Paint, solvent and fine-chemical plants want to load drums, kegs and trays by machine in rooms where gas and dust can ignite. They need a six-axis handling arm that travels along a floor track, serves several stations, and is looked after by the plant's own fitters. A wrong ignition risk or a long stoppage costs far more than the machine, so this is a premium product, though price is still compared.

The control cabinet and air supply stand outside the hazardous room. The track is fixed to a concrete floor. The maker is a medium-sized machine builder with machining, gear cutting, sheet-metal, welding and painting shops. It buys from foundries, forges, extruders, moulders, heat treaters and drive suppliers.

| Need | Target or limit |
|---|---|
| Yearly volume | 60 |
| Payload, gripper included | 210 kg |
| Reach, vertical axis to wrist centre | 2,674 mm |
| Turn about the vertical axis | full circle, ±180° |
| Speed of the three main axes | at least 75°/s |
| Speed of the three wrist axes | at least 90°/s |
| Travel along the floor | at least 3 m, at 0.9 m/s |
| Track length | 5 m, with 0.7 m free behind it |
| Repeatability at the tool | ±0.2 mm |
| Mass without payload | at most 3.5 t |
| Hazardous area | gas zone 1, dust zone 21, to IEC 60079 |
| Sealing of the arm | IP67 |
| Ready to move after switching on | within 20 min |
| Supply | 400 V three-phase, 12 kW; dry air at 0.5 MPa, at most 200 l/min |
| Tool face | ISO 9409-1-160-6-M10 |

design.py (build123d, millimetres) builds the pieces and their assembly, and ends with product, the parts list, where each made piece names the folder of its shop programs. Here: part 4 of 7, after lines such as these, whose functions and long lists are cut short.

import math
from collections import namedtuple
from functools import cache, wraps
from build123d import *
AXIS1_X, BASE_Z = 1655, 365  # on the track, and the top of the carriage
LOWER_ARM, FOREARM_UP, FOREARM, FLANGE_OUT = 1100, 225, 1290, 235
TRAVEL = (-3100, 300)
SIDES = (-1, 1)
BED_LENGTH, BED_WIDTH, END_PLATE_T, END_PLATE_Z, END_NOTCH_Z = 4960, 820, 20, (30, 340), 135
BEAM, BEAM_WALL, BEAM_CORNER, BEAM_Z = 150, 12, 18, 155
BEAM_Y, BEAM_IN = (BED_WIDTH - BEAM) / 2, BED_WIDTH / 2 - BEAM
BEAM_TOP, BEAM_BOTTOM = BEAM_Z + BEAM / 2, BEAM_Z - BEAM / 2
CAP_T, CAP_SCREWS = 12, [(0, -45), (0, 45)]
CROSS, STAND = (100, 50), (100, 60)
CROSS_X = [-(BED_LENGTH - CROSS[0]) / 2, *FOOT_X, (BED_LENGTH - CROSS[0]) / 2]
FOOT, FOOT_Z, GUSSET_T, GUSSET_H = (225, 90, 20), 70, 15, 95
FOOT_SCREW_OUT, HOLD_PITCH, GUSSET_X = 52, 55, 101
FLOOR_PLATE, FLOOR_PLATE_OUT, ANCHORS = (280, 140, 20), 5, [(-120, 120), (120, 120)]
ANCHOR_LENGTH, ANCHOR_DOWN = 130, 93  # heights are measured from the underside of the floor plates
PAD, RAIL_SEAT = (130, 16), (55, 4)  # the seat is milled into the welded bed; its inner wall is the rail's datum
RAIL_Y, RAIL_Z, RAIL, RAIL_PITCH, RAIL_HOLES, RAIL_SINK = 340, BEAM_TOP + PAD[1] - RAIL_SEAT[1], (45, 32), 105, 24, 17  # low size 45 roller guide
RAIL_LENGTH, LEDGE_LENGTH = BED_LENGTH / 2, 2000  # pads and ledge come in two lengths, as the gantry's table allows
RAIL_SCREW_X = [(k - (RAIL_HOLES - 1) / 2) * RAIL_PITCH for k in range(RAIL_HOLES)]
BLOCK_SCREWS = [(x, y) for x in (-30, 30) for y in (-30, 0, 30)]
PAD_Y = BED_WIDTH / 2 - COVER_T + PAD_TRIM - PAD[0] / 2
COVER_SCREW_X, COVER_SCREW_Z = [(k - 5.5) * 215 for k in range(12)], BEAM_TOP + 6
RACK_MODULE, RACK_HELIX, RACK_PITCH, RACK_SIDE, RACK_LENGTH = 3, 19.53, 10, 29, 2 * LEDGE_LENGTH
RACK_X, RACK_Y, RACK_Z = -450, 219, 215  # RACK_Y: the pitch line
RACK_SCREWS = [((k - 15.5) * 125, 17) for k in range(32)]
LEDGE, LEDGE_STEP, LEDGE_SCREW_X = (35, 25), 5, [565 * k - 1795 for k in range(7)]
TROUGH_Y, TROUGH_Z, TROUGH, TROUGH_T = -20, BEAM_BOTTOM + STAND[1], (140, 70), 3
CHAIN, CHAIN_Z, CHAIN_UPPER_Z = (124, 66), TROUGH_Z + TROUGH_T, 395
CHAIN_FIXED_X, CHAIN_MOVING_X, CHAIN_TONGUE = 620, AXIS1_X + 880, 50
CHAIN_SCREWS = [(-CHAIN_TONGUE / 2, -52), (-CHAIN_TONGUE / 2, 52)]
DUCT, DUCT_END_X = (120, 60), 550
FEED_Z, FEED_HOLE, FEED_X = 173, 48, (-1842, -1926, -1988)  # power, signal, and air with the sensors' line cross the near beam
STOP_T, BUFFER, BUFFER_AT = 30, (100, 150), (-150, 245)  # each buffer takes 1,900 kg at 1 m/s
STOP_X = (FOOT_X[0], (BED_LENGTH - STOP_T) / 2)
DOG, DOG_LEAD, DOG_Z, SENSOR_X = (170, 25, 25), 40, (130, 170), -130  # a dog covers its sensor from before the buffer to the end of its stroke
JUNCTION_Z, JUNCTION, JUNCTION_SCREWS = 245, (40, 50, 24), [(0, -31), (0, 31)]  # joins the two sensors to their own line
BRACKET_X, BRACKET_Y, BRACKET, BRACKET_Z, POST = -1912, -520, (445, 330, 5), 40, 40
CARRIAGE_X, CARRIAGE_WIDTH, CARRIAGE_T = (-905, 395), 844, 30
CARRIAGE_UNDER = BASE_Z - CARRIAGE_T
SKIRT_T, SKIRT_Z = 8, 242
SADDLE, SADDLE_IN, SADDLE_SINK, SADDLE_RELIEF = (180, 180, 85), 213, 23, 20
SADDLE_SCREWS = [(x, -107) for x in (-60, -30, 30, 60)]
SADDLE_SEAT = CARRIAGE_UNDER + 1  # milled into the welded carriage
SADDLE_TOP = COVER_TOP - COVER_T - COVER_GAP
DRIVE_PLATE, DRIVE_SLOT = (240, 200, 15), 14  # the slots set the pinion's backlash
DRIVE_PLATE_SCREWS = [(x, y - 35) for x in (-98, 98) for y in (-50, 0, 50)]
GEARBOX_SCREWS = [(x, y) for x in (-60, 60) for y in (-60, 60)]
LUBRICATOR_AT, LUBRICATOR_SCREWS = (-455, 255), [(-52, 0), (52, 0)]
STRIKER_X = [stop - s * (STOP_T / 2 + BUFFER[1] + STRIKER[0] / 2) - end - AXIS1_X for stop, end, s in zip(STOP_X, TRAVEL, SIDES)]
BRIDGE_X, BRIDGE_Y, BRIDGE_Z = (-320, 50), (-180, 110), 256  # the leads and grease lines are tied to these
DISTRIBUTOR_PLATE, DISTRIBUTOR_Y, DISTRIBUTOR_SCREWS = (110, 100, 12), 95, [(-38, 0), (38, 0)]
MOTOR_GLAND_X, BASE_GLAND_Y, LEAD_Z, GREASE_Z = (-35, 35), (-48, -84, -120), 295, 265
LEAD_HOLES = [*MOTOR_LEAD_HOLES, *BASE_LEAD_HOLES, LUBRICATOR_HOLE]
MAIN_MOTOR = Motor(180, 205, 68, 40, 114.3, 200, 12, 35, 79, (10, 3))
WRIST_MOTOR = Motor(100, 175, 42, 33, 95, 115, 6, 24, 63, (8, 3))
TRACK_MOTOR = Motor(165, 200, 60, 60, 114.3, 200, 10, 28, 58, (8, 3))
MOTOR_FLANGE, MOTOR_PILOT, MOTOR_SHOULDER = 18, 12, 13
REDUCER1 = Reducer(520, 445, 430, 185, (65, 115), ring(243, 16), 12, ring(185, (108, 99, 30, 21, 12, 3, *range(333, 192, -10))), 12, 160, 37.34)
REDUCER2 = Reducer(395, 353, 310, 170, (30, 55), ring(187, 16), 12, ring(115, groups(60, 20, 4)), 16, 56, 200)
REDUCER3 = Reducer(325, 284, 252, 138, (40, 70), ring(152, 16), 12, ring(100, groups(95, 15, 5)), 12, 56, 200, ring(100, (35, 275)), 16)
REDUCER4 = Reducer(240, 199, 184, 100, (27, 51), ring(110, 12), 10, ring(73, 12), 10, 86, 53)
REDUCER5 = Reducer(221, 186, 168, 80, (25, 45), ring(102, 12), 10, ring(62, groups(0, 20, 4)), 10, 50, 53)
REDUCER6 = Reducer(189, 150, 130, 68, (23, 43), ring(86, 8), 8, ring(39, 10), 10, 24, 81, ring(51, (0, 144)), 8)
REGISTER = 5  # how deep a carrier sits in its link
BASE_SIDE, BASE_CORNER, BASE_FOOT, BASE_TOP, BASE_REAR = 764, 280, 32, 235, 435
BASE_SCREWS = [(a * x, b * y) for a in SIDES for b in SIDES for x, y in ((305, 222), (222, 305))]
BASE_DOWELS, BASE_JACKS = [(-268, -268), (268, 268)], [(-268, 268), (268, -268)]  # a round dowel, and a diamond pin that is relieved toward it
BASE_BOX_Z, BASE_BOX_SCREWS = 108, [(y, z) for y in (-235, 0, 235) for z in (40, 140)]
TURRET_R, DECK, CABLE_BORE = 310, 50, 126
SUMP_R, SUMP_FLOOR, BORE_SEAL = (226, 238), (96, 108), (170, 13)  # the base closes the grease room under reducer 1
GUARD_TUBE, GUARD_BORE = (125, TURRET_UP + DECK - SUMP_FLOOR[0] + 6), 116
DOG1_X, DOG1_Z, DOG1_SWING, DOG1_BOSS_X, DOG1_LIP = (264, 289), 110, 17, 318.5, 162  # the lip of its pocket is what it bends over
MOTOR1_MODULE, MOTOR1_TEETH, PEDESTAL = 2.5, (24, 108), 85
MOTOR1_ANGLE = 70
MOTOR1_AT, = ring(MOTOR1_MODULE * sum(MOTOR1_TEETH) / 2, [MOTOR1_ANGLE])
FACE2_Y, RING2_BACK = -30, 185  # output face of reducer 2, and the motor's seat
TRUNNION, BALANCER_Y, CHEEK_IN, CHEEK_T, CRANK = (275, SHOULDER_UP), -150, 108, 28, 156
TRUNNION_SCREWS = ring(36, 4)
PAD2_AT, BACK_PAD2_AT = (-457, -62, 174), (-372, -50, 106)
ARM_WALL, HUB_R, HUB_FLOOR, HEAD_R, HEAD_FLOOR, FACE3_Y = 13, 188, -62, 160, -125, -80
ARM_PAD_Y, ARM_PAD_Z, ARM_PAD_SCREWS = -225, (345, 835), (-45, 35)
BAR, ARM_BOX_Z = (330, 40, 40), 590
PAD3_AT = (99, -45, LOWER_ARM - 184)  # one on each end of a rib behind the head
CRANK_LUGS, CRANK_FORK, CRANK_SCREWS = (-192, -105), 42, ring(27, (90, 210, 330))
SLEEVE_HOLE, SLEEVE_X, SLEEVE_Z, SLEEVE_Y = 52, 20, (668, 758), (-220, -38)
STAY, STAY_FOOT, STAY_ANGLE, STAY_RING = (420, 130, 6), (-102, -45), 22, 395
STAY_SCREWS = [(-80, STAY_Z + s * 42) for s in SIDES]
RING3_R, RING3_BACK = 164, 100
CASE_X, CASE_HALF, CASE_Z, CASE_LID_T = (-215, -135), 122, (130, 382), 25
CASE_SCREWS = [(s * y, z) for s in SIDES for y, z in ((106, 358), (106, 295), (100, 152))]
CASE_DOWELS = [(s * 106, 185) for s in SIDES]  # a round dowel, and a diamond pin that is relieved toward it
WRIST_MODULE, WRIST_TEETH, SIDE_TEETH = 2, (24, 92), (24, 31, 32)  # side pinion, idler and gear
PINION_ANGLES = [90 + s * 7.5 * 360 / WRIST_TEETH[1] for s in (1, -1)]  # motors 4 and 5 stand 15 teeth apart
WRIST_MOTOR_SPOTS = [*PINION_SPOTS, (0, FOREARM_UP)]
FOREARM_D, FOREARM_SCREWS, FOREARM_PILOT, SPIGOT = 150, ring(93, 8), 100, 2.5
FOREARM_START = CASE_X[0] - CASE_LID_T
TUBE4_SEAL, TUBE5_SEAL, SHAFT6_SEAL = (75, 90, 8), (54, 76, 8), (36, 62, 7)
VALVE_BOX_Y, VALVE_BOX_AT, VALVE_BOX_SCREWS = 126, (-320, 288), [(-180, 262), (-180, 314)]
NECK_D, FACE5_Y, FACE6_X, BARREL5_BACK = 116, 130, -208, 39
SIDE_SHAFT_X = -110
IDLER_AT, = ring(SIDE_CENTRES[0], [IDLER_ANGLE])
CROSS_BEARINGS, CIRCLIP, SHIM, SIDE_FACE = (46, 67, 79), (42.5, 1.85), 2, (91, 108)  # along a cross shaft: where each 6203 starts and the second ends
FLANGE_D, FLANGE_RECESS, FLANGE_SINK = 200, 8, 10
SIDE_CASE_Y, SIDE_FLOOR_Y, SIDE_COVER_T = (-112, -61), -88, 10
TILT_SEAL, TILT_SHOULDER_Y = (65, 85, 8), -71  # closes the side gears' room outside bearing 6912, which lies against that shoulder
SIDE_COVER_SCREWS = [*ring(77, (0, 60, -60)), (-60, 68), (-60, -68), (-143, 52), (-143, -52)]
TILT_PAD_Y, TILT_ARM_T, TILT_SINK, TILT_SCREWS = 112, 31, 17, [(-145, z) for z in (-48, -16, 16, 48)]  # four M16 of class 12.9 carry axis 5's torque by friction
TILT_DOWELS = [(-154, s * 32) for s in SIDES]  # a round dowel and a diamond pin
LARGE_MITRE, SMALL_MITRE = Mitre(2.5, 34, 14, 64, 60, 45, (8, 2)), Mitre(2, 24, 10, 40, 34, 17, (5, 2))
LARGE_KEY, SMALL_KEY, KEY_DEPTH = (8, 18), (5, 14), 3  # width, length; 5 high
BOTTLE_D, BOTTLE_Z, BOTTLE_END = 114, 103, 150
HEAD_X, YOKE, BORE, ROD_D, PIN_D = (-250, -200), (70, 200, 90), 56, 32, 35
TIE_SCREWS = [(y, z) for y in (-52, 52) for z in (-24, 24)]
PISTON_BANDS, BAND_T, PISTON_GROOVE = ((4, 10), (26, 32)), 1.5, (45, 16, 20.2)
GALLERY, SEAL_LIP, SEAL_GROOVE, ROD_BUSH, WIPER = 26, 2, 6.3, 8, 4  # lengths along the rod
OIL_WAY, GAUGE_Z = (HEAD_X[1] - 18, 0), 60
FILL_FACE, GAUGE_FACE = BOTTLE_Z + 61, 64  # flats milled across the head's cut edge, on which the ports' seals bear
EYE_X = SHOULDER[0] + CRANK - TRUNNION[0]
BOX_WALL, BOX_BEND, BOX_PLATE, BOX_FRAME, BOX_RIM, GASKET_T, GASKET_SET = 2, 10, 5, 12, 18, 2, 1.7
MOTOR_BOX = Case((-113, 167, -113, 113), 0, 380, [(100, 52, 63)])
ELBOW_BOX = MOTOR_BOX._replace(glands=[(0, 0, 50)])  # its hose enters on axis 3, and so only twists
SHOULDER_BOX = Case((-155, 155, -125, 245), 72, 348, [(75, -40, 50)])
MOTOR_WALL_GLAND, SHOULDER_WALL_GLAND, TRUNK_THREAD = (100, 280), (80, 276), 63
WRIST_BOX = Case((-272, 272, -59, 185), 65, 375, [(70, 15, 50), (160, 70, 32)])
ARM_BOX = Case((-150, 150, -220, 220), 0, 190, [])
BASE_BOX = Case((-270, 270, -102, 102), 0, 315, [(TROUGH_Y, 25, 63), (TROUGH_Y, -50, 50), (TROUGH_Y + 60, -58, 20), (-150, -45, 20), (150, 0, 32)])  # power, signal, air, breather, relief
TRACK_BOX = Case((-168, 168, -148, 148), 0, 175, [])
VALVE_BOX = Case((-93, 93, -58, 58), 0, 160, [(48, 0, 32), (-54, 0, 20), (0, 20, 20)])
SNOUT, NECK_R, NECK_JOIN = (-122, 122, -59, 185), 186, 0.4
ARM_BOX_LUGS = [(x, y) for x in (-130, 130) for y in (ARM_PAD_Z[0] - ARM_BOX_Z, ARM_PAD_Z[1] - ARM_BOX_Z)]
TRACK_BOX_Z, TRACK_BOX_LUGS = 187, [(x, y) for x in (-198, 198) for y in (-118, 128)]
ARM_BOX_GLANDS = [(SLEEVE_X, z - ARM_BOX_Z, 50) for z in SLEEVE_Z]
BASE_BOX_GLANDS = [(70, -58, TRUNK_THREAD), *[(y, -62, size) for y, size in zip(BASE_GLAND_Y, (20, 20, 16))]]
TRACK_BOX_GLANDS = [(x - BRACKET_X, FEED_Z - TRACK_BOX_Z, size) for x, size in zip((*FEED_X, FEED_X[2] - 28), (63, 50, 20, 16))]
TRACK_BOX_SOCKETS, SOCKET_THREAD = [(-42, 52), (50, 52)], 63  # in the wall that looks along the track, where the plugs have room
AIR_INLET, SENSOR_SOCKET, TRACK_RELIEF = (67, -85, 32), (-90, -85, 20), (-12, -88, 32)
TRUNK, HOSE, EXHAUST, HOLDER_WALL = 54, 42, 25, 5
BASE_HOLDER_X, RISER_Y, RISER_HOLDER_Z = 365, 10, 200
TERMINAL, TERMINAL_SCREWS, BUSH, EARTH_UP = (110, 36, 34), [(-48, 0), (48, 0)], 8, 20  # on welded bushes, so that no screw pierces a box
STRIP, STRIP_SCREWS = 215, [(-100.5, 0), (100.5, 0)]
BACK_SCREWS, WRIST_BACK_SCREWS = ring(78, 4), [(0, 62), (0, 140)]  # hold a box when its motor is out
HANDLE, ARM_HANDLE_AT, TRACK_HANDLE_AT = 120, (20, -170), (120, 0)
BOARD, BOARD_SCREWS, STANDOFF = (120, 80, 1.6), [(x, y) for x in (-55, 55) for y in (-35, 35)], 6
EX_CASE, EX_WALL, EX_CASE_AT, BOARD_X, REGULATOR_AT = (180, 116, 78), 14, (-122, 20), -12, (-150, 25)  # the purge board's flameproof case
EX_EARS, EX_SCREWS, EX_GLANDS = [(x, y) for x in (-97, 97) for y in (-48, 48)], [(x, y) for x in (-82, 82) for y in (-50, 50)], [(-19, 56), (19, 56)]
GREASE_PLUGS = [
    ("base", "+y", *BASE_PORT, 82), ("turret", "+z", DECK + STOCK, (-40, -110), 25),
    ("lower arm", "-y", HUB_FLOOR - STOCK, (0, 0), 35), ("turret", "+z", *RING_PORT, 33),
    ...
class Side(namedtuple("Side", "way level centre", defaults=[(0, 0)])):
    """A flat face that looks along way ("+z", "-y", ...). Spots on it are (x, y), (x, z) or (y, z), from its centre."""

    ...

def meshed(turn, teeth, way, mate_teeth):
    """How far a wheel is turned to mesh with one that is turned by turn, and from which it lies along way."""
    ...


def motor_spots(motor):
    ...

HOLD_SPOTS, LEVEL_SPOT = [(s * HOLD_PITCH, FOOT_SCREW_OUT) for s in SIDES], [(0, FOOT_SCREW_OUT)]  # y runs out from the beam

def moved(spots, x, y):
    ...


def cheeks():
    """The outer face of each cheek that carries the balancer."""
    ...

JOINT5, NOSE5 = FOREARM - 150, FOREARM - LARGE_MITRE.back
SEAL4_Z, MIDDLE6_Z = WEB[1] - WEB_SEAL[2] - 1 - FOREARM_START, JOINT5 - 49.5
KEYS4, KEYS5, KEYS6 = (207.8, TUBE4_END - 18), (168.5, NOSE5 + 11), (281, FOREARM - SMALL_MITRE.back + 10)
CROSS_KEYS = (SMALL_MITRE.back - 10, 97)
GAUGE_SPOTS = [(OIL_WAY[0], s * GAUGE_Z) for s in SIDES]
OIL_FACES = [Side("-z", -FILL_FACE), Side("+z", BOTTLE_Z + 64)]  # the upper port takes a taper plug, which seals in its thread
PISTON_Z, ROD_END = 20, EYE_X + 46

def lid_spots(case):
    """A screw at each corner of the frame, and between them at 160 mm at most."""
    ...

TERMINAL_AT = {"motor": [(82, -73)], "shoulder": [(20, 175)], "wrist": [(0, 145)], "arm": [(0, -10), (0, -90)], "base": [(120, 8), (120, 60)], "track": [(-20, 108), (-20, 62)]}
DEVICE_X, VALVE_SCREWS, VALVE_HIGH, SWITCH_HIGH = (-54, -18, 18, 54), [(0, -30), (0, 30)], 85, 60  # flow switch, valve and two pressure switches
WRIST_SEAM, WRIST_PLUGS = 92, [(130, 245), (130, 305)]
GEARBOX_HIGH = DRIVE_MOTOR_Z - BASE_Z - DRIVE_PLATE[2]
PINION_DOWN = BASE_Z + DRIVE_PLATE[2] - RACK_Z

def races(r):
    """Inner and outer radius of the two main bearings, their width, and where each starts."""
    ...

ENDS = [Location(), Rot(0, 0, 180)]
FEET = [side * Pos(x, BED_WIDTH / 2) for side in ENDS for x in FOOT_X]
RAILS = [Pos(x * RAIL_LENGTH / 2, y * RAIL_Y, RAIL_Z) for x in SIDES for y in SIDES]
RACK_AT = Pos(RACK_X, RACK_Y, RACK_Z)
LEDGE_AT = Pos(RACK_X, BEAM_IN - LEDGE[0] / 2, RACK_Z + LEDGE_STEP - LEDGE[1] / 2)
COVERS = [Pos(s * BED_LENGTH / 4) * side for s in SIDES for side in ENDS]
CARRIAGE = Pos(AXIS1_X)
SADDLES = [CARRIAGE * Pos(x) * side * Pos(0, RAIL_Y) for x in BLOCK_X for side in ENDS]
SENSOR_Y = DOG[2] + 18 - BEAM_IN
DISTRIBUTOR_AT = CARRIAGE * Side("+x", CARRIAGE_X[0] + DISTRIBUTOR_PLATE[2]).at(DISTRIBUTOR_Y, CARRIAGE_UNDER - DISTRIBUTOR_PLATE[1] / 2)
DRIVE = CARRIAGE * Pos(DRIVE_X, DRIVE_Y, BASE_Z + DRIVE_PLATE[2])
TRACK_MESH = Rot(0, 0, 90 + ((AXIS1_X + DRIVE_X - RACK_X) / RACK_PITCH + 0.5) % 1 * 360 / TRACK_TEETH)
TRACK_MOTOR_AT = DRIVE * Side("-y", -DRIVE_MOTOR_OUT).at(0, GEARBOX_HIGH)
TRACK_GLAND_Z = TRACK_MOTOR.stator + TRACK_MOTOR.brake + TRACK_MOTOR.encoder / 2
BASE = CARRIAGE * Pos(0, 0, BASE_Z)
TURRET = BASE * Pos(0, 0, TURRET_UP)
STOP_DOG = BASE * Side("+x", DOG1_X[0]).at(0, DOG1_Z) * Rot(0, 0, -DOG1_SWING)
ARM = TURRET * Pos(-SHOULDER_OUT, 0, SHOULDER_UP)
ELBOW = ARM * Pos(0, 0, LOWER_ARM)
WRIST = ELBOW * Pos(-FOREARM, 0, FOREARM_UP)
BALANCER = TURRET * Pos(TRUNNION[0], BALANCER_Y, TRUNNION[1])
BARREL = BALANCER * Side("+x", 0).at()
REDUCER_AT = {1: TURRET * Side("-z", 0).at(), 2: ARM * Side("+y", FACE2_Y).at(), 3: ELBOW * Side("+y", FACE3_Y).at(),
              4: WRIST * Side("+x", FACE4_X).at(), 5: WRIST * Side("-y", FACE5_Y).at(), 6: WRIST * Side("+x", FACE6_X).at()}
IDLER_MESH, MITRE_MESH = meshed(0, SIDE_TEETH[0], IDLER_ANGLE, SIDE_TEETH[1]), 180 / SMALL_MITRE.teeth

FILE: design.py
SIDE_MESH = meshed(IDLER_MESH, SIDE_TEETH[1], math.degrees(math.atan2(-IDLER_AT[1], SIDE_SHAFT_X - IDLER_AT[0])), SIDE_TEETH[2])
INPUT_TURN = {1: -MOTOR1_ANGLE, 2: 0, 3: 0, 4: PINION_ANGLES[0], 5: 180 / LARGE_MITRE.teeth, 6: SIDE_MESH + MITRE_MESH}
ROTOR_TURN = [*(a + 180 / WRIST_TEETH[0] for a in PINION_ANGLES), MITRE_MESH]
PINION1_MESH = Rot(0, 0, MOTOR1_ANGLE + 180 / MOTOR1_TEETH[0])
LINE = ELBOW * Side("-x", 0).at(0, FOREARM_UP)
LINE4, LINE5, LINE6 = (LINE * Rot(0, 0, -turn) for turn in (*PINION_ANGLES, MITRE_MESH))
CROSS_SHAFTS = [WRIST * Side("-y", 0).at(), WRIST * Side("-y", 0).at(SIDE_SHAFT_X) * Rot(0, 0, SIDE_MESH)]
IDLER = WRIST * Side("-y", 0).at(*IDLER_AT)

MOTOR_BOXES = [TURRET * Pos(*MOTOR1_AT, PEDESTAL), ELBOW * Side("+y", RING3_BACK).at()]
SHOULDER_BOX_AT = ARM * Side("+y", RING2_BACK).at() * Rot(0, 0, 180)
WRIST_BOX_AT = ELBOW * Side("+x", CASE_X[1]).at(0, FOREARM_UP)
ARM_BOX_AT = ARM * Side("-y", ARM_PAD_Y - BAR[1]).at(0, ARM_BOX_Z)
BASE_BOX_AT = BASE * Side("+x", BASE_REAR).at(0, BASE_BOX_Z)
TRACK_BOX_AT = Side("-y", BRACKET_Y).at(BRACKET_X, TRACK_BOX_Z)
VALVE_BOX_AT_ELBOW = ELBOW * Side("+y", VALVE_BOX_Y).at(*VALVE_BOX_AT)
EX_CASE_FRAME = BASE_BOX_AT * Pos(*EX_CASE_AT, BOX_PLATE + BUSH)
BOARD_FRAME = EX_CASE_FRAME * Pos(BOARD_X, 0, EX_WALL)
REGULATOR = BASE_BOX_AT * Side("-z", BASE_BOX.depth - BOX_PLATE - BUSH).at(*REGULATOR_AT) * Rot(0, 0, 90)
JUNCTION_AT = CARRIAGE * Side("+y", SENSOR_Y + 8).at(SENSOR_X, JUNCTION_Z)
MAIN_MOTORS = [at * Pos(0, 0, BOX_PLATE) for at in (MOTOR_BOXES[0], SHOULDER_BOX_AT * Rot(0, 0, 180), MOTOR_BOXES[1])]
WRIST_SEATS = [ELBOW * at for at in Side("+x", CASE_X[1] + BOX_PLATE).each(WRIST_MOTOR_SPOTS)]
WRIST_MOTORS = [at * Rot(0, 0, turn) for at, turn in zip(WRIST_SEATS, (180, 0, 180))]
ON_LIDS = [(MOTOR_BOXES[0], MOTOR_BOX, "motor"), (MOTOR_BOXES[1], ELBOW_BOX, "motor"), (SHOULDER_BOX_AT, SHOULDER_BOX, "shoulder"), (WRIST_BOX_AT, WRIST_BOX, "wrist")]
ON_BACKS = [(ARM_BOX_AT, ARM_BOX, "arm"), (BASE_BOX_AT, BASE_BOX, "base"), (TRACK_BOX_AT, TRACK_BOX, "track")]
ROWS = [*(at * Side("-z", case.depth - BOX_PLATE - BUSH).at(*spot) for at, case, name in ON_LIDS for spot in TERMINAL_AT[name]),
        *(at * Pos(*spot, BOX_PLATE + BUSH) for at, _, name in ON_BACKS for spot in TERMINAL_AT[name])]
BLOCKS, STRIPS, TERMINALS = ROWS[:3], ROWS[3:], ROWS[:4] + ROWS[4::2]  # TERMINALS: the first row of each box
ROW_SCREWS = [at * Pos(*spot) for rows, spots in ((BLOCKS, TERMINAL_SCREWS), (STRIPS, STRIP_SCREWS)) for at in rows for spot in spots]
BOX_EARTHS = [at * Side("-x", case.span[1] - BOX_WALL - TERMINAL_AT[name][0][0]).at(0, EARTH_UP) for at, (_, case, name) in zip(TERMINALS, ON_LIDS + ON_BACKS)]
EARTHS = [BASE_BOX_AT * Side("-x", BASE_BOX.span[0]).at(55, 95), TRACK_BOX_AT * Side("-z", 0).at(-30, 35), Side("+y", BRACKET_Y + BRACKET[2]).at(BRACKET_X - 30, 290),
          VALVE_BOX_AT_ELBOW * Side("-y", VALVE_BOX.span[2]).at(70, 138)]
DEVICES = [*(VALVE_BOX_AT_ELBOW * Pos(x, 0, BOX_PLATE + BUSH) for x in DEVICE_X), REGULATOR]
FOREARM_AT = LINE * Pos(0, 0, -FOREARM_START) * Rot(0, 0, 180)
LINKS = {"base": BASE, "turret": TURRET, "lower arm": ARM, "elbow": ELBOW, "forearm": FOREARM_AT, **dict.fromkeys(("wrist body", "tilt housing", "tilt arm", "side cover"), WRIST)}
OIL_ENDS = [BALANCER * end.at(*OIL_WAY) for end in OIL_FACES]


def radial_dowels(at, r):
    """Each is turned so that its relief lies along the radius."""
    return [at * Pos(u, -v) * Rot(0, 0, math.degrees(math.atan2(-v, u))) for u, v in r.dowels]


def halves(boxes, span):
    return [at * turn for at in boxes for turn in (Location(), Pos(span[0] + span[1], span[2] + span[3]) * Rot(0, 0, 180))]


def lid_glands(at, case, size):
    return [at * Pos(x, y, case.depth) for x, y, thread in case.glands if thread == size]


def back_glands(at, glands, size):
    return [at * Side("-z", 0).at(x, y) for x, y, thread in glands if thread == size]


# Each of these boxes has one plain half and one with a hose fitting; the far wall of motor 1's box is the top of motor 3's
MOTOR_HALVES, SHOULDER_HALVES = halves(MOTOR_BOXES, MOTOR_BOX.span), halves([SHOULDER_BOX_AT], SHOULDER_BOX.span)
MOTOR_HOSE_WALLS = MOTOR_HALVES[::3]
WALL_GLANDS = [MOTOR_HOSE_WALLS[0] * Side("+y", MOTOR_BOX.span[3]).at(*MOTOR_WALL_GLAND), SHOULDER_HALVES[1] * Side("+x", SHOULDER_BOX.span[1]).at(*SHOULDER_WALL_GLAND),
               MOTOR_HOSE_WALLS[1] * Side("+y", MOTOR_BOX.span[3]).at(*MOTOR_WALL_GLAND)]
TRUNK_GLANDS = back_glands(BASE_BOX_AT, BASE_BOX_GLANDS, TRUNK_THREAD) + lid_glands(MOTOR_BOXES[0], MOTOR_BOX, TRUNK_THREAD)
HOSE_GLANDS = [*(gland for at, case, _ in ON_LIDS for gland in lid_glands(at, case, 50)), *back_glands(ARM_BOX_AT, ARM_BOX_GLANDS, 50)]  # elbow, shoulder, wrist, and the arm's two
POWER_GLANDS, SIGNAL_GLANDS = (back_glands(TRACK_BOX_AT, TRACK_BOX_GLANDS, size) + lid_glands(BASE_BOX_AT, BASE_BOX, size) for size in (63, 50))
AIR_GLAND, BREATHER = lid_glands(BASE_BOX_AT, BASE_BOX, 20)
STAY_AT = ARM * Pos(STAY_FOOT[1], SLEEVE_Y[1]) * Rot(0, 0, -STAY_ANGLE)  # y runs along the stay
BASE_HOSE_Y, BASE_HOSE_Z = BASE_BOX_GLANDS[0][0], BASE_BOX_Z + BASE_BOX_GLANDS[0][1]
RISER_HIGH, STAY_HIGH = MOTOR1_AT[1] + MOTOR_BOX.span[2] - RISER_Y, HOSE / 2 + HOLDER_WALL + 1
SOCKETS = [TRACK_BOX_AT * at for at in Side("+x", TRACK_BOX.span[1]).each(TRACK_BOX_SOCKETS)]

PLACES = {
    # bed
    "Far beam": [Pos(0, BEAM_Y, BEAM_Z)],
    "Near beam": [Pos(0, -BEAM_Y, BEAM_Z)],
    "Beam cap": [end * Pos(BED_LENGTH / 2, s * BEAM_Y, BEAM_Z) for end in ENDS for s in SIDES],
    "Cross member": [Pos(x, 0, BEAM_BOTTOM - CROSS[1] / 2) for x in CROSS_X],
    "Trough stand": [Pos(x, TROUGH_Y, BEAM_BOTTOM + STAND[1] / 2) for x in CROSS_X],
    "Rail pad": [side * Pos(s * RAIL_LENGTH / 2, PAD_Y, BEAM_TOP + PAD[1] / 2) for side in ENDS for s in SIDES],
    "Rack ledge": [LEDGE_AT],
    "Rear rack ledge": [LEDGE_AT],
    "Foot plate": [foot * Pos(0, 0, FOOT_Z) for foot in FEET],
    "Gusset": [foot * Pos(s * GUSSET_X, 0, FOOT_Z + FOOT[2]) for foot in FEET for s in SIDES],
    "Foot back": [foot * Pos(0, 0, FOOT_Z + FOOT[2]) for foot in FEET],
    "Floor plate": FEET,
    "Levelling screw": [foot * Pos(*LEVEL_SPOT[0], FLOOR_PLATE[2] + 120) for foot in FEET],
    "Levelling nut": [foot * Pos(*LEVEL_SPOT[0], FOOT_Z + FOOT[2]) for foot in FEET],
    "Holding screw": [foot * Pos(*spot, 131) for foot in FEET for spot in HOLD_SPOTS],
    "Holding nut": [foot * Pos(*spot, FOOT_Z + FOOT[2]) for foot in FEET for spot in HOLD_SPOTS],
    "Anchor": [foot * Pos(*spot, ANCHOR_LENGTH - ANCHOR_DOWN) for foot in FEET for spot in ANCHORS],
    "Anchor nut": [foot * Pos(*spot, FLOOR_PLATE[2]) for foot in FEET for spot in ANCHORS],
    "End plate": [end * Pos(BED_LENGTH / 2) for end in ENDS],
    "End plate screw": [end * at for end in ENDS for s in SIDES for at in Side("+x", BED_LENGTH / 2 + END_PLATE_T, (s * BEAM_Y, BEAM_Z)).each(CAP_SCREWS)],
    "Front trough": [Pos(0, TROUGH_Y, TROUGH_Z)],
    "Rear trough": [Pos(0, TROUGH_Y, TROUGH_Z)],
    "Duct": [Pos(0, TROUGH_Y, CHAIN_Z + DUCT[1] / 2)],
    "Stop plate": [Pos(x) for x in STOP_X],
    "Track buffer": [Side(way, x).at(*BUFFER_AT, STOP_T / 2) for way, x in zip(("+x", "-x"), STOP_X)],
    "Limit dog": [Pos(AXIS1_X + SENSOR_X + x + s * (DOG[0] / 2 - DOG_LEAD), DOG[2] / 2 - BEAM_IN, z) for x, z, s in zip(TRAVEL, DOG_Z, SIDES)],
    "Guide rail": RAILS,
    "Rail screw": [rail * Pos(x, 0, RAIL[1] - RAIL_SINK) for rail in RAILS for x in RAIL_SCREW_X],
    "Rack": [RACK_AT],
    "Rack screw": [RACK_AT * Pos(*spot, RACK_SIDE - 9) for spot in RACK_SCREWS],
    "Ledge screw": Side("-y", BEAM_IN - LEDGE[0]).each([(RACK_X + x, RACK_Z - (LEDGE[1] - LEDGE_STEP) / 2) for x in LEDGE_SCREW_X]),
    "Guide cover": COVERS,
    "Cover screw": [cover * Side("+y", BED_WIDTH / 2).at(x, COVER_SCREW_Z) for cover in COVERS for x in COVER_SCREW_X],
    "Bracket post": [Pos(BRACKET_X + x, BRACKET_Y + BRACKET[2], BEAM_Z) for x in (-140, 140)],
    "Box bracket": [Pos(BRACKET_X, BRACKET_Y, BRACKET_Z)],
    "Cable chain": [Pos(0, TROUGH_Y)],
    "Chain screw": Side("+z", CHAIN_Z + 5, (CHAIN_FIXED_X, TROUGH_Y)).each(CHAIN_SCREWS),
    "Chain nut": Side("-z", TROUGH_Z, (CHAIN_FIXED_X, TROUGH_Y)).each(CHAIN_SCREWS),
    "Feed grommet": [Side(way, y).at(x, FEED_Z) for way, y in (("-y", -BED_WIDTH / 2), ("+y", -BEAM_IN), ("-y", TROUGH_Y - TROUGH[0] / 2)) for x in FEED_X],
    # carriage and its drive
    "Carriage plate": [CARRIAGE],
    "Skirt": [CARRIAGE * Pos(0, s * (CARRIAGE_WIDTH - SKIRT_T) / 2) for s in SIDES],
    "Striker": [CARRIAGE * Pos(x, BUFFER_AT[0], CARRIAGE_UNDER) for x in STRIKER_X],
    "Cable bridge": [CARRIAGE * Pos(x) for x in BRIDGE_X],
    "Lead grommet": [CARRIAGE * Pos(*spot, BASE_Z) for spot in LEAD_HOLES],
    "Distributor plate": [CARRIAGE * Pos(CARRIAGE_X[0], DISTRIBUTOR_Y, CARRIAGE_UNDER)],
    "Sensor plate": [CARRIAGE * Pos(SENSOR_X, SENSOR_Y)],
    "Box tray": [CARRIAGE],
    "Chain block": [Pos(*spot, (BASE_Z + CHAIN_UPPER_Z) / 2) for spot in moved(CHAIN_SCREWS, CHAIN_MOVING_X, TROUGH_Y)],
    "Chain end screw": Side("+z", CHAIN_UPPER_Z + 5, (CHAIN_MOVING_X, TROUGH_Y)).each(CHAIN_SCREWS),
    "Saddle": SADDLES,
    "Saddle screw": [saddle * at for saddle in SADDLES for at in Side("-z", SADDLE_SEAT - SADDLE[2] + SADDLE_SINK).each(SADDLE_SCREWS)],
    "Guide block": [saddle * Pos(0, 0, RAIL_Z) for saddle in SADDLES],
    "Block screw": [saddle * Pos(*spot, SADDLE_TOP) for saddle in SADDLES for spot in BLOCK_SCREWS],
    "Drive plate": [DRIVE * Pos(0, 0, -DRIVE_PLATE[2])],
    "Drive plate screw": [DRIVE * Pos(*spot) for spot in DRIVE_PLATE_SCREWS],
    "Gearbox case": [DRIVE],
    "Gearbox output": [DRIVE * TRACK_MESH],
    "Gearbox input": [DRIVE * Side("-y", 0).at(0, GEARBOX_HIGH)],
    "Gearbox screw": [DRIVE * at for at in Side("-z", -DRIVE_PLATE[2]).each(GEARBOX_SCREWS)],
    "Track pinion": [DRIVE * Pos(0, 0, -PINION_DOWN) * TRACK_MESH],
    "Pinion washer": [DRIVE * Pos(0, 0, -PINION_DOWN - 6)],
    "Pinion screw": [DRIVE * Side("-z", -PINION_DOWN - 6).at()],
    "Track motor stator": [TRACK_MOTOR_AT],
    "Track motor rotor": [TRACK_MOTOR_AT],
    "Track motor brake": [TRACK_MOTOR_AT],
    "Track motor encoder": [TRACK_MOTOR_AT],
    "Track motor screw": [TRACK_MOTOR_AT * Pos(*spot, MOTOR_FLANGE) for spot in motor_spots(TRACK_MOTOR)],
    "Track motor gland": [TRACK_MOTOR_AT * Side("-y", -TRACK_MOTOR.side / 2).at(x, TRACK_GLAND_Z) for x in MOTOR_GLAND_X],
    "Lubricator": [CARRIAGE * Pos(*LUBRICATOR_AT, BASE_Z)],
    "Lubricator screw": [CARRIAGE * Pos(*spot, BASE_Z + 8) for spot in moved(LUBRICATOR_SCREWS, *LUBRICATOR_AT)],
    "Distributor": [DISTRIBUTOR_AT],
    "Distributor screw": [DISTRIBUTOR_AT * Pos(*spot, 25) for spot in DISTRIBUTOR_SCREWS],
    "Limit sensor": [CARRIAGE * Side("+y", SENSOR_Y + 8).at(SENSOR_X, z) for z in DOG_Z],
    "Sensor junction": [JUNCTION_AT],
    "Junction screw": [JUNCTION_AT * Pos(*spot, 4) for spot in JUNCTION_SCREWS],
    # links
    "Base": [BASE],
    "Base screw": [BASE * Pos(*spot, BASE_FOOT) for spot in BASE_SCREWS],
    "Base dowel": [BASE * Pos(*BASE_DOWELS[0], -18)],
    "Base diamond pin": [BASE * Pos(*BASE_DOWELS[1]) * Rot(0, 0, 45)],
    "Stop dog": [STOP_DOG],
    "Dog screw": [STOP_DOG * Pos(0, 0, DOG1_X[1] - DOG1_X[0])],
    "Dog shim": [STOP_DOG * Pos(0, 0, DOG1_X[1] - DOG1_X[0])],
    "Turret": [TURRET],
    "Guard tube": [TURRET * Pos(0, 0, DECK - GUARD_TUBE[1])],

    "Bore seal": [BASE * Pos(0, 0, SUMP_FLOOR[1] - BORE_SEAL[1] - 0.5)],
    "Shoulder pad": [TURRET * Pos(*PAD2_AT), TURRET * Side("+x", BACK_PAD2_AT[0]).at(*BACK_PAD2_AT[1:])],
    "Lower arm": [ARM],
    "Elbow pad": [ARM * Side(way, s * PAD3_AT[0]).at(*PAD3_AT[1:]) for way, s in (("-x", -1), ("+x", 1))],
    "Box bar": [ARM * Pos(0, ARM_PAD_Y - BAR[1] / 2, z) for z in ARM_PAD_Z],
    "Bar screw": [ARM * Side("-y", ARM_PAD_Y - BAR[1] + 11).at(x, z) for x in ARM_PAD_SCREWS for z in ARM_PAD_Z],
    "Elbow": [ELBOW],
    "Gear case lid": [ELBOW],
    "Gear case screw": [ELBOW * at for at in Side("-x", FOREARM_START + 11).each(CASE_SCREWS)],
    "Gear case dowel": [ELBOW * Side("+x", CASE_X[0] - 12).at(*CASE_DOWELS[0])],
    "Gear case diamond pin": [ELBOW * Side("-x", CASE_X[0]).at(*CASE_DOWELS[1])],
    "Forearm": [FOREARM_AT],
    "Forearm screw": [ELBOW * at for at in Side("-x", FOREARM_START - 25, (0, FOREARM_UP)).each(FOREARM_SCREWS)],
    "Forearm seal": [LINE * Pos(0, 0, SEAL4_Z)],
    "Tube 4 seal": [FOREARM_AT * Side("-z", TUBE4_SEAL[2] + 1).at()],
    "Tube 5 seal": [LINE * Side("-z", 198).at()],
    "Shaft 6 seal": [LINE * Side("-z", 156).at()],
    "Coupling plug": [LINE6 * Pos(0, 0, 197)],
    "Tilt seal": [WRIST * Side("-y", SIDE_CASE_Y[1] - 0.5).at()],
    "Wrist body": [WRIST],
    "Tilt housing": [WRIST],
    "Side cover": [WRIST],
    "Side cover screw": [WRIST * at for at in Side("-y", SIDE_CASE_Y[0] - SIDE_COVER_T + 5.5).each(SIDE_COVER_SCREWS)],
    "Tilt arm": [WRIST],
    "Tilt arm screw": [WRIST * at for at in Side("+y", FACE5_Y - REGISTER + TILT_ARM_T - TILT_SINK).each(TILT_SCREWS)],
    "Tilt arm dowel": [WRIST * Side("+y", TILT_PAD_Y - 11).at(*TILT_DOWELS[0])],
    "Tilt arm diamond pin": [WRIST * Side("+y", TILT_PAD_Y).at(*TILT_DOWELS[1]) * Rot(0, 0, 90)],
    "Tool flange": [WRIST * Side("-x", FACE6_X).at()],
    "Flange plug": [WRIST * Side("-x", FLANGE_RECESS - FLANGE_OUT).at()],
    "Grease plug": [LINKS[link] * Side(way, level).at(*spot) for link, way, level, spot, _ in GREASE_PLUGS],
    # reducers
    "Reducer 1 case": [REDUCER_AT[1]],
    "Reducer 1 carrier": [REDUCER_AT[1]],
    "Reducer 1 input": [REDUCER_AT[1] * Rot(0, 0, INPUT_TURN[1])],
    "Reducer 1 main bearing": [REDUCER_AT[1] * Pos(0, 0, z) for z in races(REDUCER1)[3]],
    "Reducer 1 lip seal": [REDUCER_AT[1] * Pos(0, 0, 8)],
    "Reducer 1 case ring": [REDUCER_AT[1] * Pos(0, 0, REDUCER1.flange[1] + 8)],
    "Reducer 1 face ring": [REDUCER_AT[1] * Pos(0, 0, 0.9)],
    "Reducer 1 case screw": [REDUCER_AT[1] * screw for screw in Side("-z", REDUCER1.flange[0]).each(REDUCER1.case_spots)],
    "Reducer 1 output screw": [REDUCER_AT[1] * Side("-z", 0).at(u, -v, DECK) for u, v in REDUCER1.out_spots],
    "Reducer 2 case": [REDUCER_AT[2]],
    "Reducer 2 carrier": [REDUCER_AT[2]],
    "Reducer 2 input": [REDUCER_AT[2] * Rot(0, 0, INPUT_TURN[2])],
    "Reducer 2 main bearing": [REDUCER_AT[2] * Pos(0, 0, z) for z in races(REDUCER2)[3]],
    "Reducer 2 lip seal": [REDUCER_AT[2] * Pos(0, 0, 8)],
    "Reducer 2 case ring": [REDUCER_AT[2] * Pos(0, 0, REDUCER2.flange[1] + 8)],
    "Reducer 2 face ring": [REDUCER_AT[2] * Pos(0, 0, 0.9)],
    "Reducer 2 case screw": [REDUCER_AT[2] * screw for screw in Side("-z", REDUCER2.flange[0]).each(REDUCER2.case_spots)],
    "Reducer 2 output screw": [REDUCER_AT[2] * Side("-z", 0).at(u, -v, FACE2_Y - HUB_FLOOR) for u, v in REDUCER2.out_spots],
    "Reducer 3 case": [REDUCER_AT[3]],
    "Reducer 3 carrier": [REDUCER_AT[3]],
    "Reducer 3 input": [REDUCER_AT[3] * Rot(0, 0, INPUT_TURN[3])],
    "Reducer 3 main bearing": [REDUCER_AT[3] * Pos(0, 0, z) for z in races(REDUCER3)[3]],
    "Reducer 3 lip seal": [REDUCER_AT[3] * Pos(0, 0, 8)],
    "Reducer 3 case ring": [REDUCER_AT[3] * Pos(0, 0, REDUCER3.flange[1] + 8)],
    "Reducer 3 face ring": [REDUCER_AT[3] * Pos(0, 0, 0.9)],
    "Reducer 3 case screw": [REDUCER_AT[3] * screw for screw in Side("-z", REDUCER3.flange[0]).each(REDUCER3.case_spots)],
    "Reducer 3 output screw": [REDUCER_AT[3] * Side("-z", 0).at(u, -v, FACE3_Y - HEAD_FLOOR) for u, v in REDUCER3.out_spots],
    "Reducer 3 dowel": radial_dowels(REDUCER_AT[3], REDUCER3),
    "Reducer 4 case": [REDUCER_AT[4]],
    "Reducer 4 carrier": [REDUCER_AT[4]],
    "Reducer 4 input": [REDUCER_AT[4] * Rot(0, 0, INPUT_TURN[4])],
    "Reducer 4 main bearing": [REDUCER_AT[4] * Pos(0, 0, z) for z in races(REDUCER4)[3]],
    "Reducer 4 lip seal": [REDUCER_AT[4] * Pos(0, 0, 8)],
    "Reducer 4 case ring": [REDUCER_AT[4] * Pos(0, 0, REDUCER4.flange[1] + 8)],
    "Reducer 4 face ring": [REDUCER_AT[4] * Pos(0, 0, 0.9)],
    "Reducer 4 case screw": [REDUCER_AT[4] * screw for screw in Side("-z", REDUCER4.flange[0]).each(REDUCER4.case_spots)],
    "Reducer 4 output screw": [REDUCER_AT[4] * Side("-z", 0).at(u, -v, 25) for u, v in REDUCER4.out_spots],
    "Reducer 5 case": [REDUCER_AT[5]],
    "Reducer 5 carrier": [REDUCER_AT[5]],
    "Reducer 5 input": [REDUCER_AT[5] * Rot(0, 0, INPUT_TURN[5])],
    "Reducer 5 main bearing": [REDUCER_AT[5] * Pos(0, 0, z) for z in races(REDUCER5)[3]],
    "Reducer 5 lip seal": [REDUCER_AT[5] * Pos(0, 0, 8)],
    "Reducer 5 case ring": [REDUCER_AT[5] * Pos(0, 0, REDUCER5.flange[1] + 8)],
    "Reducer 5 face ring": [REDUCER_AT[5] * Pos(0, 0, 0.9)],
    "Reducer 5 case screw": [REDUCER_AT[5] * screw for screw in Side("-z", REDUCER5.flange[0]).each(REDUCER5.case_spots)],
    "Reducer 5 output screw": [REDUCER_AT[5] * Side("-z", 0).at(u, -v, TILT_ARM_T - REGISTER - 11) for u, v in REDUCER5.out_spots],
    "Reducer 6 case": [REDUCER_AT[6]],
    "Reducer 6 carrier": [REDUCER_AT[6]],
    "Reducer 6 input": [REDUCER_AT[6] * Rot(0, 0, INPUT_TURN[6])],
    "Reducer 6 main bearing": [REDUCER_AT[6] * Pos(0, 0, z) for z in races(REDUCER6)[3]],
    "Reducer 6 lip seal": [REDUCER_AT[6] * Pos(0, 0, 8)],
    "Reducer 6 case ring": [REDUCER_AT[6] * Pos(0, 0, REDUCER6.flange[1] + 8)],
    "Reducer 6 face ring": [REDUCER_AT[6] * Pos(0, 0, 0.9)],
    "Reducer 6 case screw": [REDUCER_AT[6] * screw for screw in Side("-z", REDUCER6.flange[0]).each(REDUCER6.case_spots)],
    "Reducer 6 output screw": [REDUCER_AT[6] * Side("-z", 0).at(u, -v, FLANGE_OUT + FACE6_X - FLANGE_RECESS - FLANGE_SINK) for u, v in REDUCER6.out_spots],
    "Reducer 6 dowel": radial_dowels(REDUCER_AT[6], REDUCER6),
    # motors
    "Main motor stator": MAIN_MOTORS,
    "Wrist motor stator": WRIST_MOTORS,
    "Main motor rotor": [MAIN_MOTORS[0] * PINION1_MESH, *MAIN_MOTORS[1:]],
    "Wrist motor rotor": [at * Rot(0, 0, turn) for at, turn in zip(WRIST_SEATS, ROTOR_TURN)],
    "Main motor brake": MAIN_MOTORS,
    "Wrist motor brake": WRIST_MOTORS,
    "Main motor encoder": MAIN_MOTORS,
    "Wrist motor encoder": WRIST_MOTORS,
    "Main motor ring": [at * Pos(0, 0, -9) for at in MAIN_MOTORS],
    "Wrist motor ring": [at * Pos(0, 0, -9) for at in WRIST_MOTORS],
    "Motor 1 screw": [MAIN_MOTORS[0] * Pos(*spot, MOTOR_FLANGE) for spot in motor_spots(MAIN_MOTOR)],
    "Motor 2 screw": [MAIN_MOTORS[1] * Pos(*spot, MOTOR_FLANGE) for spot in motor_spots(MAIN_MOTOR)],
    "Motor 3 screw": [MAIN_MOTORS[2] * Pos(*spot, MOTOR_FLANGE) for spot in motor_spots(MAIN_MOTOR)],
    "Wrist motor screw": [at * Pos(*spot, MOTOR_FLANGE) for at in WRIST_MOTORS for spot in motor_spots(WRIST_MOTOR)],
    "Box back screw": [at * Pos(*spot) for at in MAIN_MOTORS for spot in BACK_SCREWS] + [WRIST_BOX_AT * Pos(*spot, BOX_PLATE) for spot in WRIST_BACK_SCREWS],
    # gears and shafts
    "Axis 1 pinion": [TURRET * Pos(*MOTOR1_AT, 2) * PINION1_MESH],
    "Axis 1 washer": [TURRET * Side("-z", 2.5).at(*MOTOR1_AT)],
    "Axis 1 end screw": [TURRET * Side("-z", 2.5).at(*MOTOR1_AT)],
    "Wrist pinion": [WRIST_SEATS[0] * Pos(0, 0, -78) * Rot(0, 0, ROTOR_TURN[0]), WRIST_SEATS[1] * Rot(0, 0, ROTOR_TURN[1]) * Pos(0, 0, -25) * Rot(180, 0, 0)],
    "Wrist pinion spacer": [at * Rot(0, 0, turn) * Pos(0, 0, -25) for at, turn in zip(WRIST_SEATS[:2], ROTOR_TURN)],
    "Wrist pinion washer": [at * Side("-z", -83).at() for at in WRIST_SEATS[:2]],
    "Wrist pinion screw": [at * Side("-z", -83).at() for at in WRIST_SEATS[:2]],
    "Axis 4 gear": [LINE4],
    "Axis 4 tube": [LINE4],
    "Axis 5 gear": [LINE5],
    "Axis 5 tube": [LINE5],
    "Axis 5 nose": [LINE],
    "Axis 6 coupling": [LINE6],
    "Axis 6 shaft": [LINE6],
    "Mitre shim": [LINE * Pos(0, 0, NOSE5 + 22), *[at * Pos(0, 0, SMALL_MITRE.back) for at in CROSS_SHAFTS]],
    "Input shim": [WRIST * Side("-x", SIDE_SHAFT_X).at() * Rot(0, 0, -INPUT_TURN[6]) * Pos(0, 0, SMALL_MITRE.back)],
    "Bearing cartridge": [LINE],
    "Cross shaft": CROSS_SHAFTS,
    "Side gear": CROSS_SHAFTS[1:],
    "Side pinion": CROSS_SHAFTS[:1],
    "Side washer": [shaft * Pos(0, 0, SIDE_FACE[1] + 3) for shaft in CROSS_SHAFTS],
    "Side screw": [shaft * Pos(0, 0, SIDE_FACE[1] + 3) for shaft in CROSS_SHAFTS],
    "Side idler": [IDLER * Rot(0, 0, IDLER_MESH)],
    "Idler pin": [IDLER],
    "Idler spacer": [IDLER * Pos(0, 0, -SIDE_FLOOR_Y - 1)],
    "Idler bearing inner": [IDLER * Pos(0, 0, SIDE_FACE[1] - z) for z in (16, 8)],
    "Idler bearing outer": [IDLER * Pos(0, 0, SIDE_FACE[1] - z) for z in (16, 8)],
    "Large mitre": [WRIST * Side("+x", 0).at(), WRIST * Side("+y", 0).at() * Rot(0, 0, -INPUT_TURN[5])],
    "Small mitre": [WRIST * Side("+x", 0).at() * Rot(0, 0, ROTOR_TURN[2]), *CROSS_SHAFTS, WRIST * Side("-x", SIDE_SHAFT_X).at() * Rot(0, 0, -INPUT_TURN[6])],
    "Large key": [line * Pos(d / 2 - KEY_DEPTH, 0, z) for line, d, z in ((LINE4, 70, KEYS4[0]), (LINE4, 70, KEYS4[1]), (LINE5, 50, KEYS5[0]), (LINE, LARGE_MITRE.bore, KEYS5[1]))],
    "Small key": [line * Pos(17 / 2 - KEY_DEPTH, 0, z) for line, keys in zip([LINE6, *CROSS_SHAFTS], (KEYS6, CROSS_KEYS, CROSS_KEYS)) for z in keys],
    "Tube 4 bearing inner": [LINE * Pos(0, 0, 217)],
    "Tube 4 bearing outer": [LINE * Pos(0, 0, 217)],
    "Tube 5 rear bearing inner": [LINE * Pos(0, 0, 179)],
    "Tube 5 rear bearing outer": [LINE * Pos(0, 0, 179)],
    "Tube 5 front bearing inner": [LINE * Pos(0, 0, NOSE5 - 16)],
    "Tube 5 front bearing outer": [LINE * Pos(0, 0, NOSE5 - 16)],
    "Shaft 6 bearing inner": [LINE * Pos(0, 0, NOSE5 + 15)],
    "Shaft 6 bearing outer": [LINE * Pos(0, 0, NOSE5 + 15)],
    "Shaft 6 middle bearing inner": [LINE * Pos(0, 0, MIDDLE6_Z)],
    "Shaft 6 middle bearing outer": [LINE * Pos(0, 0, MIDDLE6_Z)],
    "Tilt bearing inner": [WRIST * Side("-y", TILT_SHOULDER_Y).at()],
    "Tilt bearing outer": [WRIST * Side("-y", TILT_SHOULDER_Y).at()],
    "Cross shaft bearing inner": [shaft * Pos(0, 0, z) for shaft in CROSS_SHAFTS for z in CROSS_BEARINGS[:2]],
    "Cross shaft bearing outer": [shaft * Pos(0, 0, z) for shaft in CROSS_SHAFTS for z in CROSS_BEARINGS[:2]],
    "Inner spacer": [shaft * Pos(0, 0, CROSS_BEARINGS[0] + 12) for shaft in CROSS_SHAFTS],
    "Outer spacer": [shaft * Pos(0, 0, CROSS_BEARINGS[0] + 12) for shaft in CROSS_SHAFTS],
    "Circlip": [shaft * Pos(0, 0, CROSS_BEARINGS[2]) for shaft in CROSS_SHAFTS],
    # balancer
    "Balancer head": [BALANCER],
    "Balancer barrel": [BARREL],
    "Balancer yoke": [BALANCER],
    "Balancer plate": [BALANCER],
    "Accumulator": [BARREL * Pos(0, s * BOTTLE_Z, HEAD_X[1]) for s in SIDES],
    "Accumulator ring": [BARREL * Pos(0, s * BOTTLE_Z, HEAD_X[1] + 0.9) for s in SIDES],
    "Tie screw": [BALANCER * at for at in Side("-x", HEAD_X[0] + 13).each(TIE_SCREWS)],
    "Accumulator nut": [BARREL * Pos(0, s * BOTTLE_Z, BOTTLE_END + 25) for s in SIDES],
    "Filling coupling": OIL_ENDS[:1],
    "Oil plug": OIL_ENDS[1:],
    "Pressure gauge": [BALANCER * Side("+y", GAUGE_FACE).at(*GAUGE_SPOTS[1])],
    "Bursting disc": [BALANCER * Side("+y", GAUGE_FACE).at(*GAUGE_SPOTS[0])],
    "Rod bush": [BARREL * Pos(0, 0, HEAD_X[0] + WIPER)],
    "Rod seal": [BARREL * Pos(0, 0, HEAD_X[1] - GALLERY - SEAL_LIP - SEAL_GROOVE)],
    "Rod wiper": [BALANCER * Side("-x", HEAD_X[0] + WIPER).at()],
    "Barrel ring": [BARREL * Pos(0, 0, HEAD_X[1] - 6.15)],
    "Balancer rod": [BARREL],
    "Balancer piston": [BARREL * Pos(0, 0, PISTON_Z)],
    "Piston ring": [BARREL * Pos(0, 0, PISTON_Z + sum(PISTON_GROOVE[1:]) / 2)],
    "Piston seal": [BARREL * Pos(0, 0, PISTON_Z + sum(PISTON_GROOVE[1:]) / 2 - 2)],
    "Guide band": [BARREL * Pos(0, 0, PISTON_Z + start + 0.1) for start, _ in PISTON_BANDS],
    "Rod eye": [BALANCER * Pos(EYE_X)],
    "Trunnion bush": [BALANCER * Side(way, s * YOKE[1] / 2).at() for way, s in (("+y", -1), ("-y", 1))],
    "Trunnion pin": [TURRET * cheek.at() * Rot(180, 0, 0) for cheek in cheeks()],
    "Trunnion screw": [TURRET * at for cheek in cheeks() for at in cheek.each(TRUNNION_SCREWS, 8)],
    "Crank pin": [ARM * Side("+y", CRANK_LUGS[0]).at(CRANK)],
    "Crank pin screw": [ARM * at for at in Side("-y", CRANK_LUGS[0], (CRANK, 0)).each(CRANK_SCREWS, 6)],
    # sealed boxes
    "Motor box back": MOTOR_BOXES,
    "Motor box wrap": MOTOR_HALVES[1:3],
    "Motor box hose wall": MOTOR_HOSE_WALLS,
    "Motor box frame": MOTOR_BOXES,
    "Motor box gasket": MOTOR_BOXES,
    "Motor box lid": MOTOR_BOXES[:1],
    "Elbow box lid": MOTOR_BOXES[1:],
    "Motor box screw": [at * Pos(*spot, MOTOR_BOX.depth) for at in MOTOR_BOXES for spot in lid_spots(MOTOR_BOX)],
    "Shoulder box back": [SHOULDER_BOX_AT],
    "Shoulder box wrap": SHOULDER_HALVES[:1],
    "Shoulder box hose wall": SHOULDER_HALVES[1:],
    "Shoulder box frame": [SHOULDER_BOX_AT],
    "Shoulder box gasket": [SHOULDER_BOX_AT],
    "Shoulder box lid": [SHOULDER_BOX_AT],
    "Shoulder box screw": [at * Pos(*spot, SHOULDER_BOX.depth) for at in [SHOULDER_BOX_AT] for spot in lid_spots(SHOULDER_BOX)],
    "Wrist box back": [WRIST_BOX_AT],
    "Wrist box frame": [WRIST_BOX_AT],
    "Wrist box gasket": [WRIST_BOX_AT],
    "Wrist box lid": [WRIST_BOX_AT],
    "Wrist box screw": [at * Pos(*spot, WRIST_BOX.depth) for at in [WRIST_BOX_AT] for spot in lid_spots(WRIST_BOX)],
    "Arm box back": [ARM_BOX_AT],
    "Arm box wrap": halves([ARM_BOX_AT], ARM_BOX.span),
    "Arm box frame": [ARM_BOX_AT],
    "Arm box gasket": [ARM_BOX_AT],
    "Arm box lid": [ARM_BOX_AT],
    "Arm box screw": [at * Pos(*spot, ARM_BOX.depth) for at in [ARM_BOX_AT] for spot in lid_spots(ARM_BOX)],
    "Base box back": [BASE_BOX_AT],
    "Base box wrap": halves([BASE_BOX_AT], BASE_BOX.span),
    "Base box frame": [BASE_BOX_AT],
    "Base box gasket": [BASE_BOX_AT],
    "Base box lid": [BASE_BOX_AT],
    "Base box screw": [at * Pos(*spot, BASE_BOX.depth) for at in [BASE_BOX_AT] for spot in lid_spots(BASE_BOX)],
    "Track box back": [TRACK_BOX_AT],
    "Track box wrap": halves([TRACK_BOX_AT], TRACK_BOX.span)[1:],
    "Track box socket wall": [TRACK_BOX_AT],
    "Track box frame": [TRACK_BOX_AT],
    "Track box gasket": [TRACK_BOX_AT],
    "Track box lid": [TRACK_BOX_AT],
    "Track box screw": [at * Pos(*spot, TRACK_BOX.depth) for at in [TRACK_BOX_AT] for spot in lid_spots(TRACK_BOX)],
    "Valve box back": [VALVE_BOX_AT_ELBOW],
    "Valve box wrap": halves([VALVE_BOX_AT_ELBOW], VALVE_BOX.span),
    "Valve box frame": [VALVE_BOX_AT_ELBOW],
    "Valve box gasket": [VALVE_BOX_AT_ELBOW],
    "Valve box lid": [VALVE_BOX_AT_ELBOW],
    "Valve box screw": [at * Pos(*spot, VALVE_BOX.depth) for at in [VALVE_BOX_AT_ELBOW] for spot in lid_spots(VALVE_BOX)],
    "Shoulder box neck": [SHOULDER_BOX_AT],
    "Shoulder box front": [SHOULDER_BOX_AT],
    "Wrist box snout": halves([WRIST_BOX_AT], SNOUT),
    "Wrist box front": [WRIST_BOX_AT],
    "Wrist box top": [WRIST_BOX_AT],
    "Wrist box bottom": [WRIST_BOX_AT],
    "Blanking plug": [WRIST_BOX_AT * at for at in Side("-x", WRIST_BOX.span[0]).each(WRIST_PLUGS)],
    "Plug nut": [WRIST_BOX_AT * at for at in Side("+x", WRIST_BOX.span[0] + BOX_WALL).each(WRIST_PLUGS)],
    "Rating plate": [BASE_BOX_AT * Side("+y", BASE_BOX.span[3]).at(150, 190) * Rot(0, 0, 90)],
    "Earth stud": EARTHS,
    "Earth nut": [at * Pos(0, 0, 4) for at in EARTHS],
    "Base box bolt": [BASE * at for at in Side("+x", BASE_REAR + BOX_PLATE).each(BASE_BOX_SCREWS)],
    "Arm box bolt": [ARM_BOX_AT * Pos(*spot, BOX_PLATE) for spot in ARM_BOX_LUGS],
    "Track box bolt": [TRACK_BOX_AT * Pos(*spot, BOX_PLATE) for spot in TRACK_BOX_LUGS],
    "Track box nut": [TRACK_BOX_AT * at for at in Side("-z", -BRACKET[2]).each(TRACK_BOX_LUGS)],
    "Valve box bolt": [ELBOW * at for at in Side("+y", VALVE_BOX_Y + BOX_PLATE).each(VALVE_BOX_SCREWS)],
    "Handle": [ARM_BOX_AT * Pos(*ARM_HANDLE_AT, ARM_BOX.depth), TRACK_BOX_AT * Pos(*TRACK_HANDLE_AT, TRACK_BOX.depth) * Rot(0, 0, 90)],
    # electrics and purge
    "Terminal block": BLOCKS,
    "Terminal strip": STRIPS,
    "Terminal bush": [at * Pos(0, 0, -BUSH) for at in ROW_SCREWS],
    "Terminal screw": [at * Pos(0, 0, 6) for at in ROW_SCREWS],
    "Box earth stud": BOX_EARTHS,
    "Box earth nut": [at * Pos(0, 0, 4) for at in BOX_EARTHS],
    "Motor box gland": [TRUNK_GLANDS[1], WALL_GLANDS[0]],
    "Shoulder box gland": HOSE_GLANDS[1:2],
    "Shoulder wall gland": WALL_GLANDS[1:2],
    "Elbow box gland": HOSE_GLANDS[:1],
    "Elbow wall gland": WALL_GLANDS[2:],
    "Wrist box gland": HOSE_GLANDS[2:3],
    "Wrist box small gland": lid_glands(WRIST_BOX_AT, WRIST_BOX, 32),
    "Arm box gland": HOSE_GLANDS[3:],
    "Base hose gland": TRUNK_GLANDS[:1],
    "Hose nut": [at * Side("-z", -BOX_PLATE).at() for at in HOSE_GLANDS],
    "Trunk nut": [at * Side("-z", -BOX_PLATE).at() for at in TRUNK_GLANDS] + [at * Side("-z", -BOX_WALL).at() for at in WALL_GLANDS],
    "Power nut": [at * Side("-z", -BOX_PLATE).at() for at in POWER_GLANDS],
    "Signal nut": [at * Side("-z", -BOX_PLATE).at() for at in SIGNAL_GLANDS],
    "Base hose holder": [BASE * Pos(BASE_HOLDER_X, BASE_HOSE_Y)],
    "Riser holder": [TURRET * Side("-y", RISER_Y + RISER_HIGH).at(0, RISER_HOLDER_Z) * Rot(0, 0, 90)],
    "Hose stay": [ARM],
    "Stay screw": [ARM * at for at in Side("+y", SLEEVE_Y[1] + STAY[2]).each(STAY_SCREWS)],
    "Stay holder": [STAY_AT * Side("+x", 0).at(STAY_RING, z) for z in SLEEVE_Z],
    "Arm sleeve": [ARM * Side(way, y).at(SLEEVE_X, z) for way, y in zip(("-y", "+y"), SLEEVE_Y) for z in SLEEVE_Z],
    "Bore sleeve": [TURRET * Side(way, z).at() for way, z in (("-z", DECK - GUARD_TUBE[1]), ("+z", DECK))],
    "Base box gland": POWER_GLANDS[1:],
    "Base box small gland": [AIR_GLAND, *back_glands(BASE_BOX_AT, BASE_BOX_GLANDS, 20)],
    "Track box gland": POWER_GLANDS[:1],
    "Track box small gland": back_glands(TRACK_BOX_AT, TRACK_BOX_GLANDS, 20),
    "Signal gland": SIGNAL_GLANDS,
    "Fine gland": back_glands(TRACK_BOX_AT, TRACK_BOX_GLANDS, 16) + back_glands(BASE_BOX_AT, BASE_BOX_GLANDS, 16),
    "Valve box gland": lid_glands(VALVE_BOX_AT_ELBOW, VALVE_BOX, 32),
    "Flame arrester": lid_glands(VALVE_BOX_AT_ELBOW, VALVE_BOX, 20),
    "Regulator breather": [BREATHER],
    "Relief valve": back_glands(TRACK_BOX_AT, [TRACK_RELIEF], 32) + lid_glands(BASE_BOX_AT, BASE_BOX, 32),
    "Supply socket": SOCKETS[:1],
    "Signal socket": SOCKETS[1:],
    "Socket nut": [at * Side("-z", -BOX_WALL).at() for at in SOCKETS],
    "Sensor socket": back_glands(TRACK_BOX_AT, [SENSOR_SOCKET], 20),
    "Air coupling": back_glands(TRACK_BOX_AT, [AIR_INLET], 32),
    "Exhaust valve": DEVICES[1:2],
    "Pressure switch": DEVICES[2:4],
    "Flow switch": DEVICES[:1],
    "Air regulator": [REGULATOR],
    "Device bush": [at * Pos(*spot, -BUSH) for at in DEVICES for spot in VALVE_SCREWS],
    "Device screw": [at * Pos(*spot, 5) for at in DEVICES for spot in VALVE_SCREWS],
    "Purge board": [BOARD_FRAME],
    "Board case": [EX_CASE_FRAME],
    "Board case lid": [EX_CASE_FRAME * Pos(0, 0, EX_CASE[2])],
    "Board case screw": [EX_CASE_FRAME * Pos(*spot, EX_CASE[2] + 10) for spot in EX_SCREWS],
    "Board case gland": [EX_CASE_FRAME * at for at in Side("+x", EX_CASE[0] / 2).each(EX_GLANDS)],
    "Board case bush": [EX_CASE_FRAME * Pos(*spot, -BUSH) for spot in EX_EARS],
    "Board case bolt": [EX_CASE_FRAME * Pos(*spot, 6) for spot in EX_EARS],
    "Board screw": [BOARD_FRAME * Pos(*spot, BOARD[2]) for spot in BOARD_SCREWS],
}


# ================================================================ words for the product
S235, S355, DC01, IRON, ALUMINIUM, GEAR_STEEL = "mild steel S235", "structural steel S355", "steel DC01", "ductile iron", "aluminium 6061-T6", "case-hardening steel 16MnCr5"
WHITE, DARK, STEEL, BLACK, ZINC, NICKEL = "#e6e4e0 paint", "#6a6866 paint", "steel", "blackened steel", "zinc steel", "nickel"
REDUCER_NAMES = {
    1: "hollow cycloidal reducer, 520 across, 37.34:1, 4900 N m, with main bearings and lip seal",
    2: "cycloidal reducer, 395 across, 200:1, 7000 N m, with main bearings and lip seal",
    3: "cycloidal reducer, 325 across, 200:1, 4900 N m, with main bearings and lip seal",
    4: "hollow cycloidal reducer, 240 across, 53:1, 1300 N m, with main bearings and lip seal",
    5: "cycloidal reducer, 221 across, 53:1, 1300 N m, with main bearings and lip seal",
    6: "cycloidal reducer, 189 across, 81:1, 780 N m, with main bearings and lip seal",
}
MAIN_MOTOR_NAME = "AC servo motor 5 kW 400 V, 32 N m rated, 80 N m peak, 3000 rpm, with 24 V brake of 80 N m and absolute encoder"

WRIST_MOTOR_NAME = "AC servo motor 2.5 kW 400 V, 8 N m rated, 24 N m peak, 5000 rpm, with 24 V brake of 12 N m and absolute encoder"
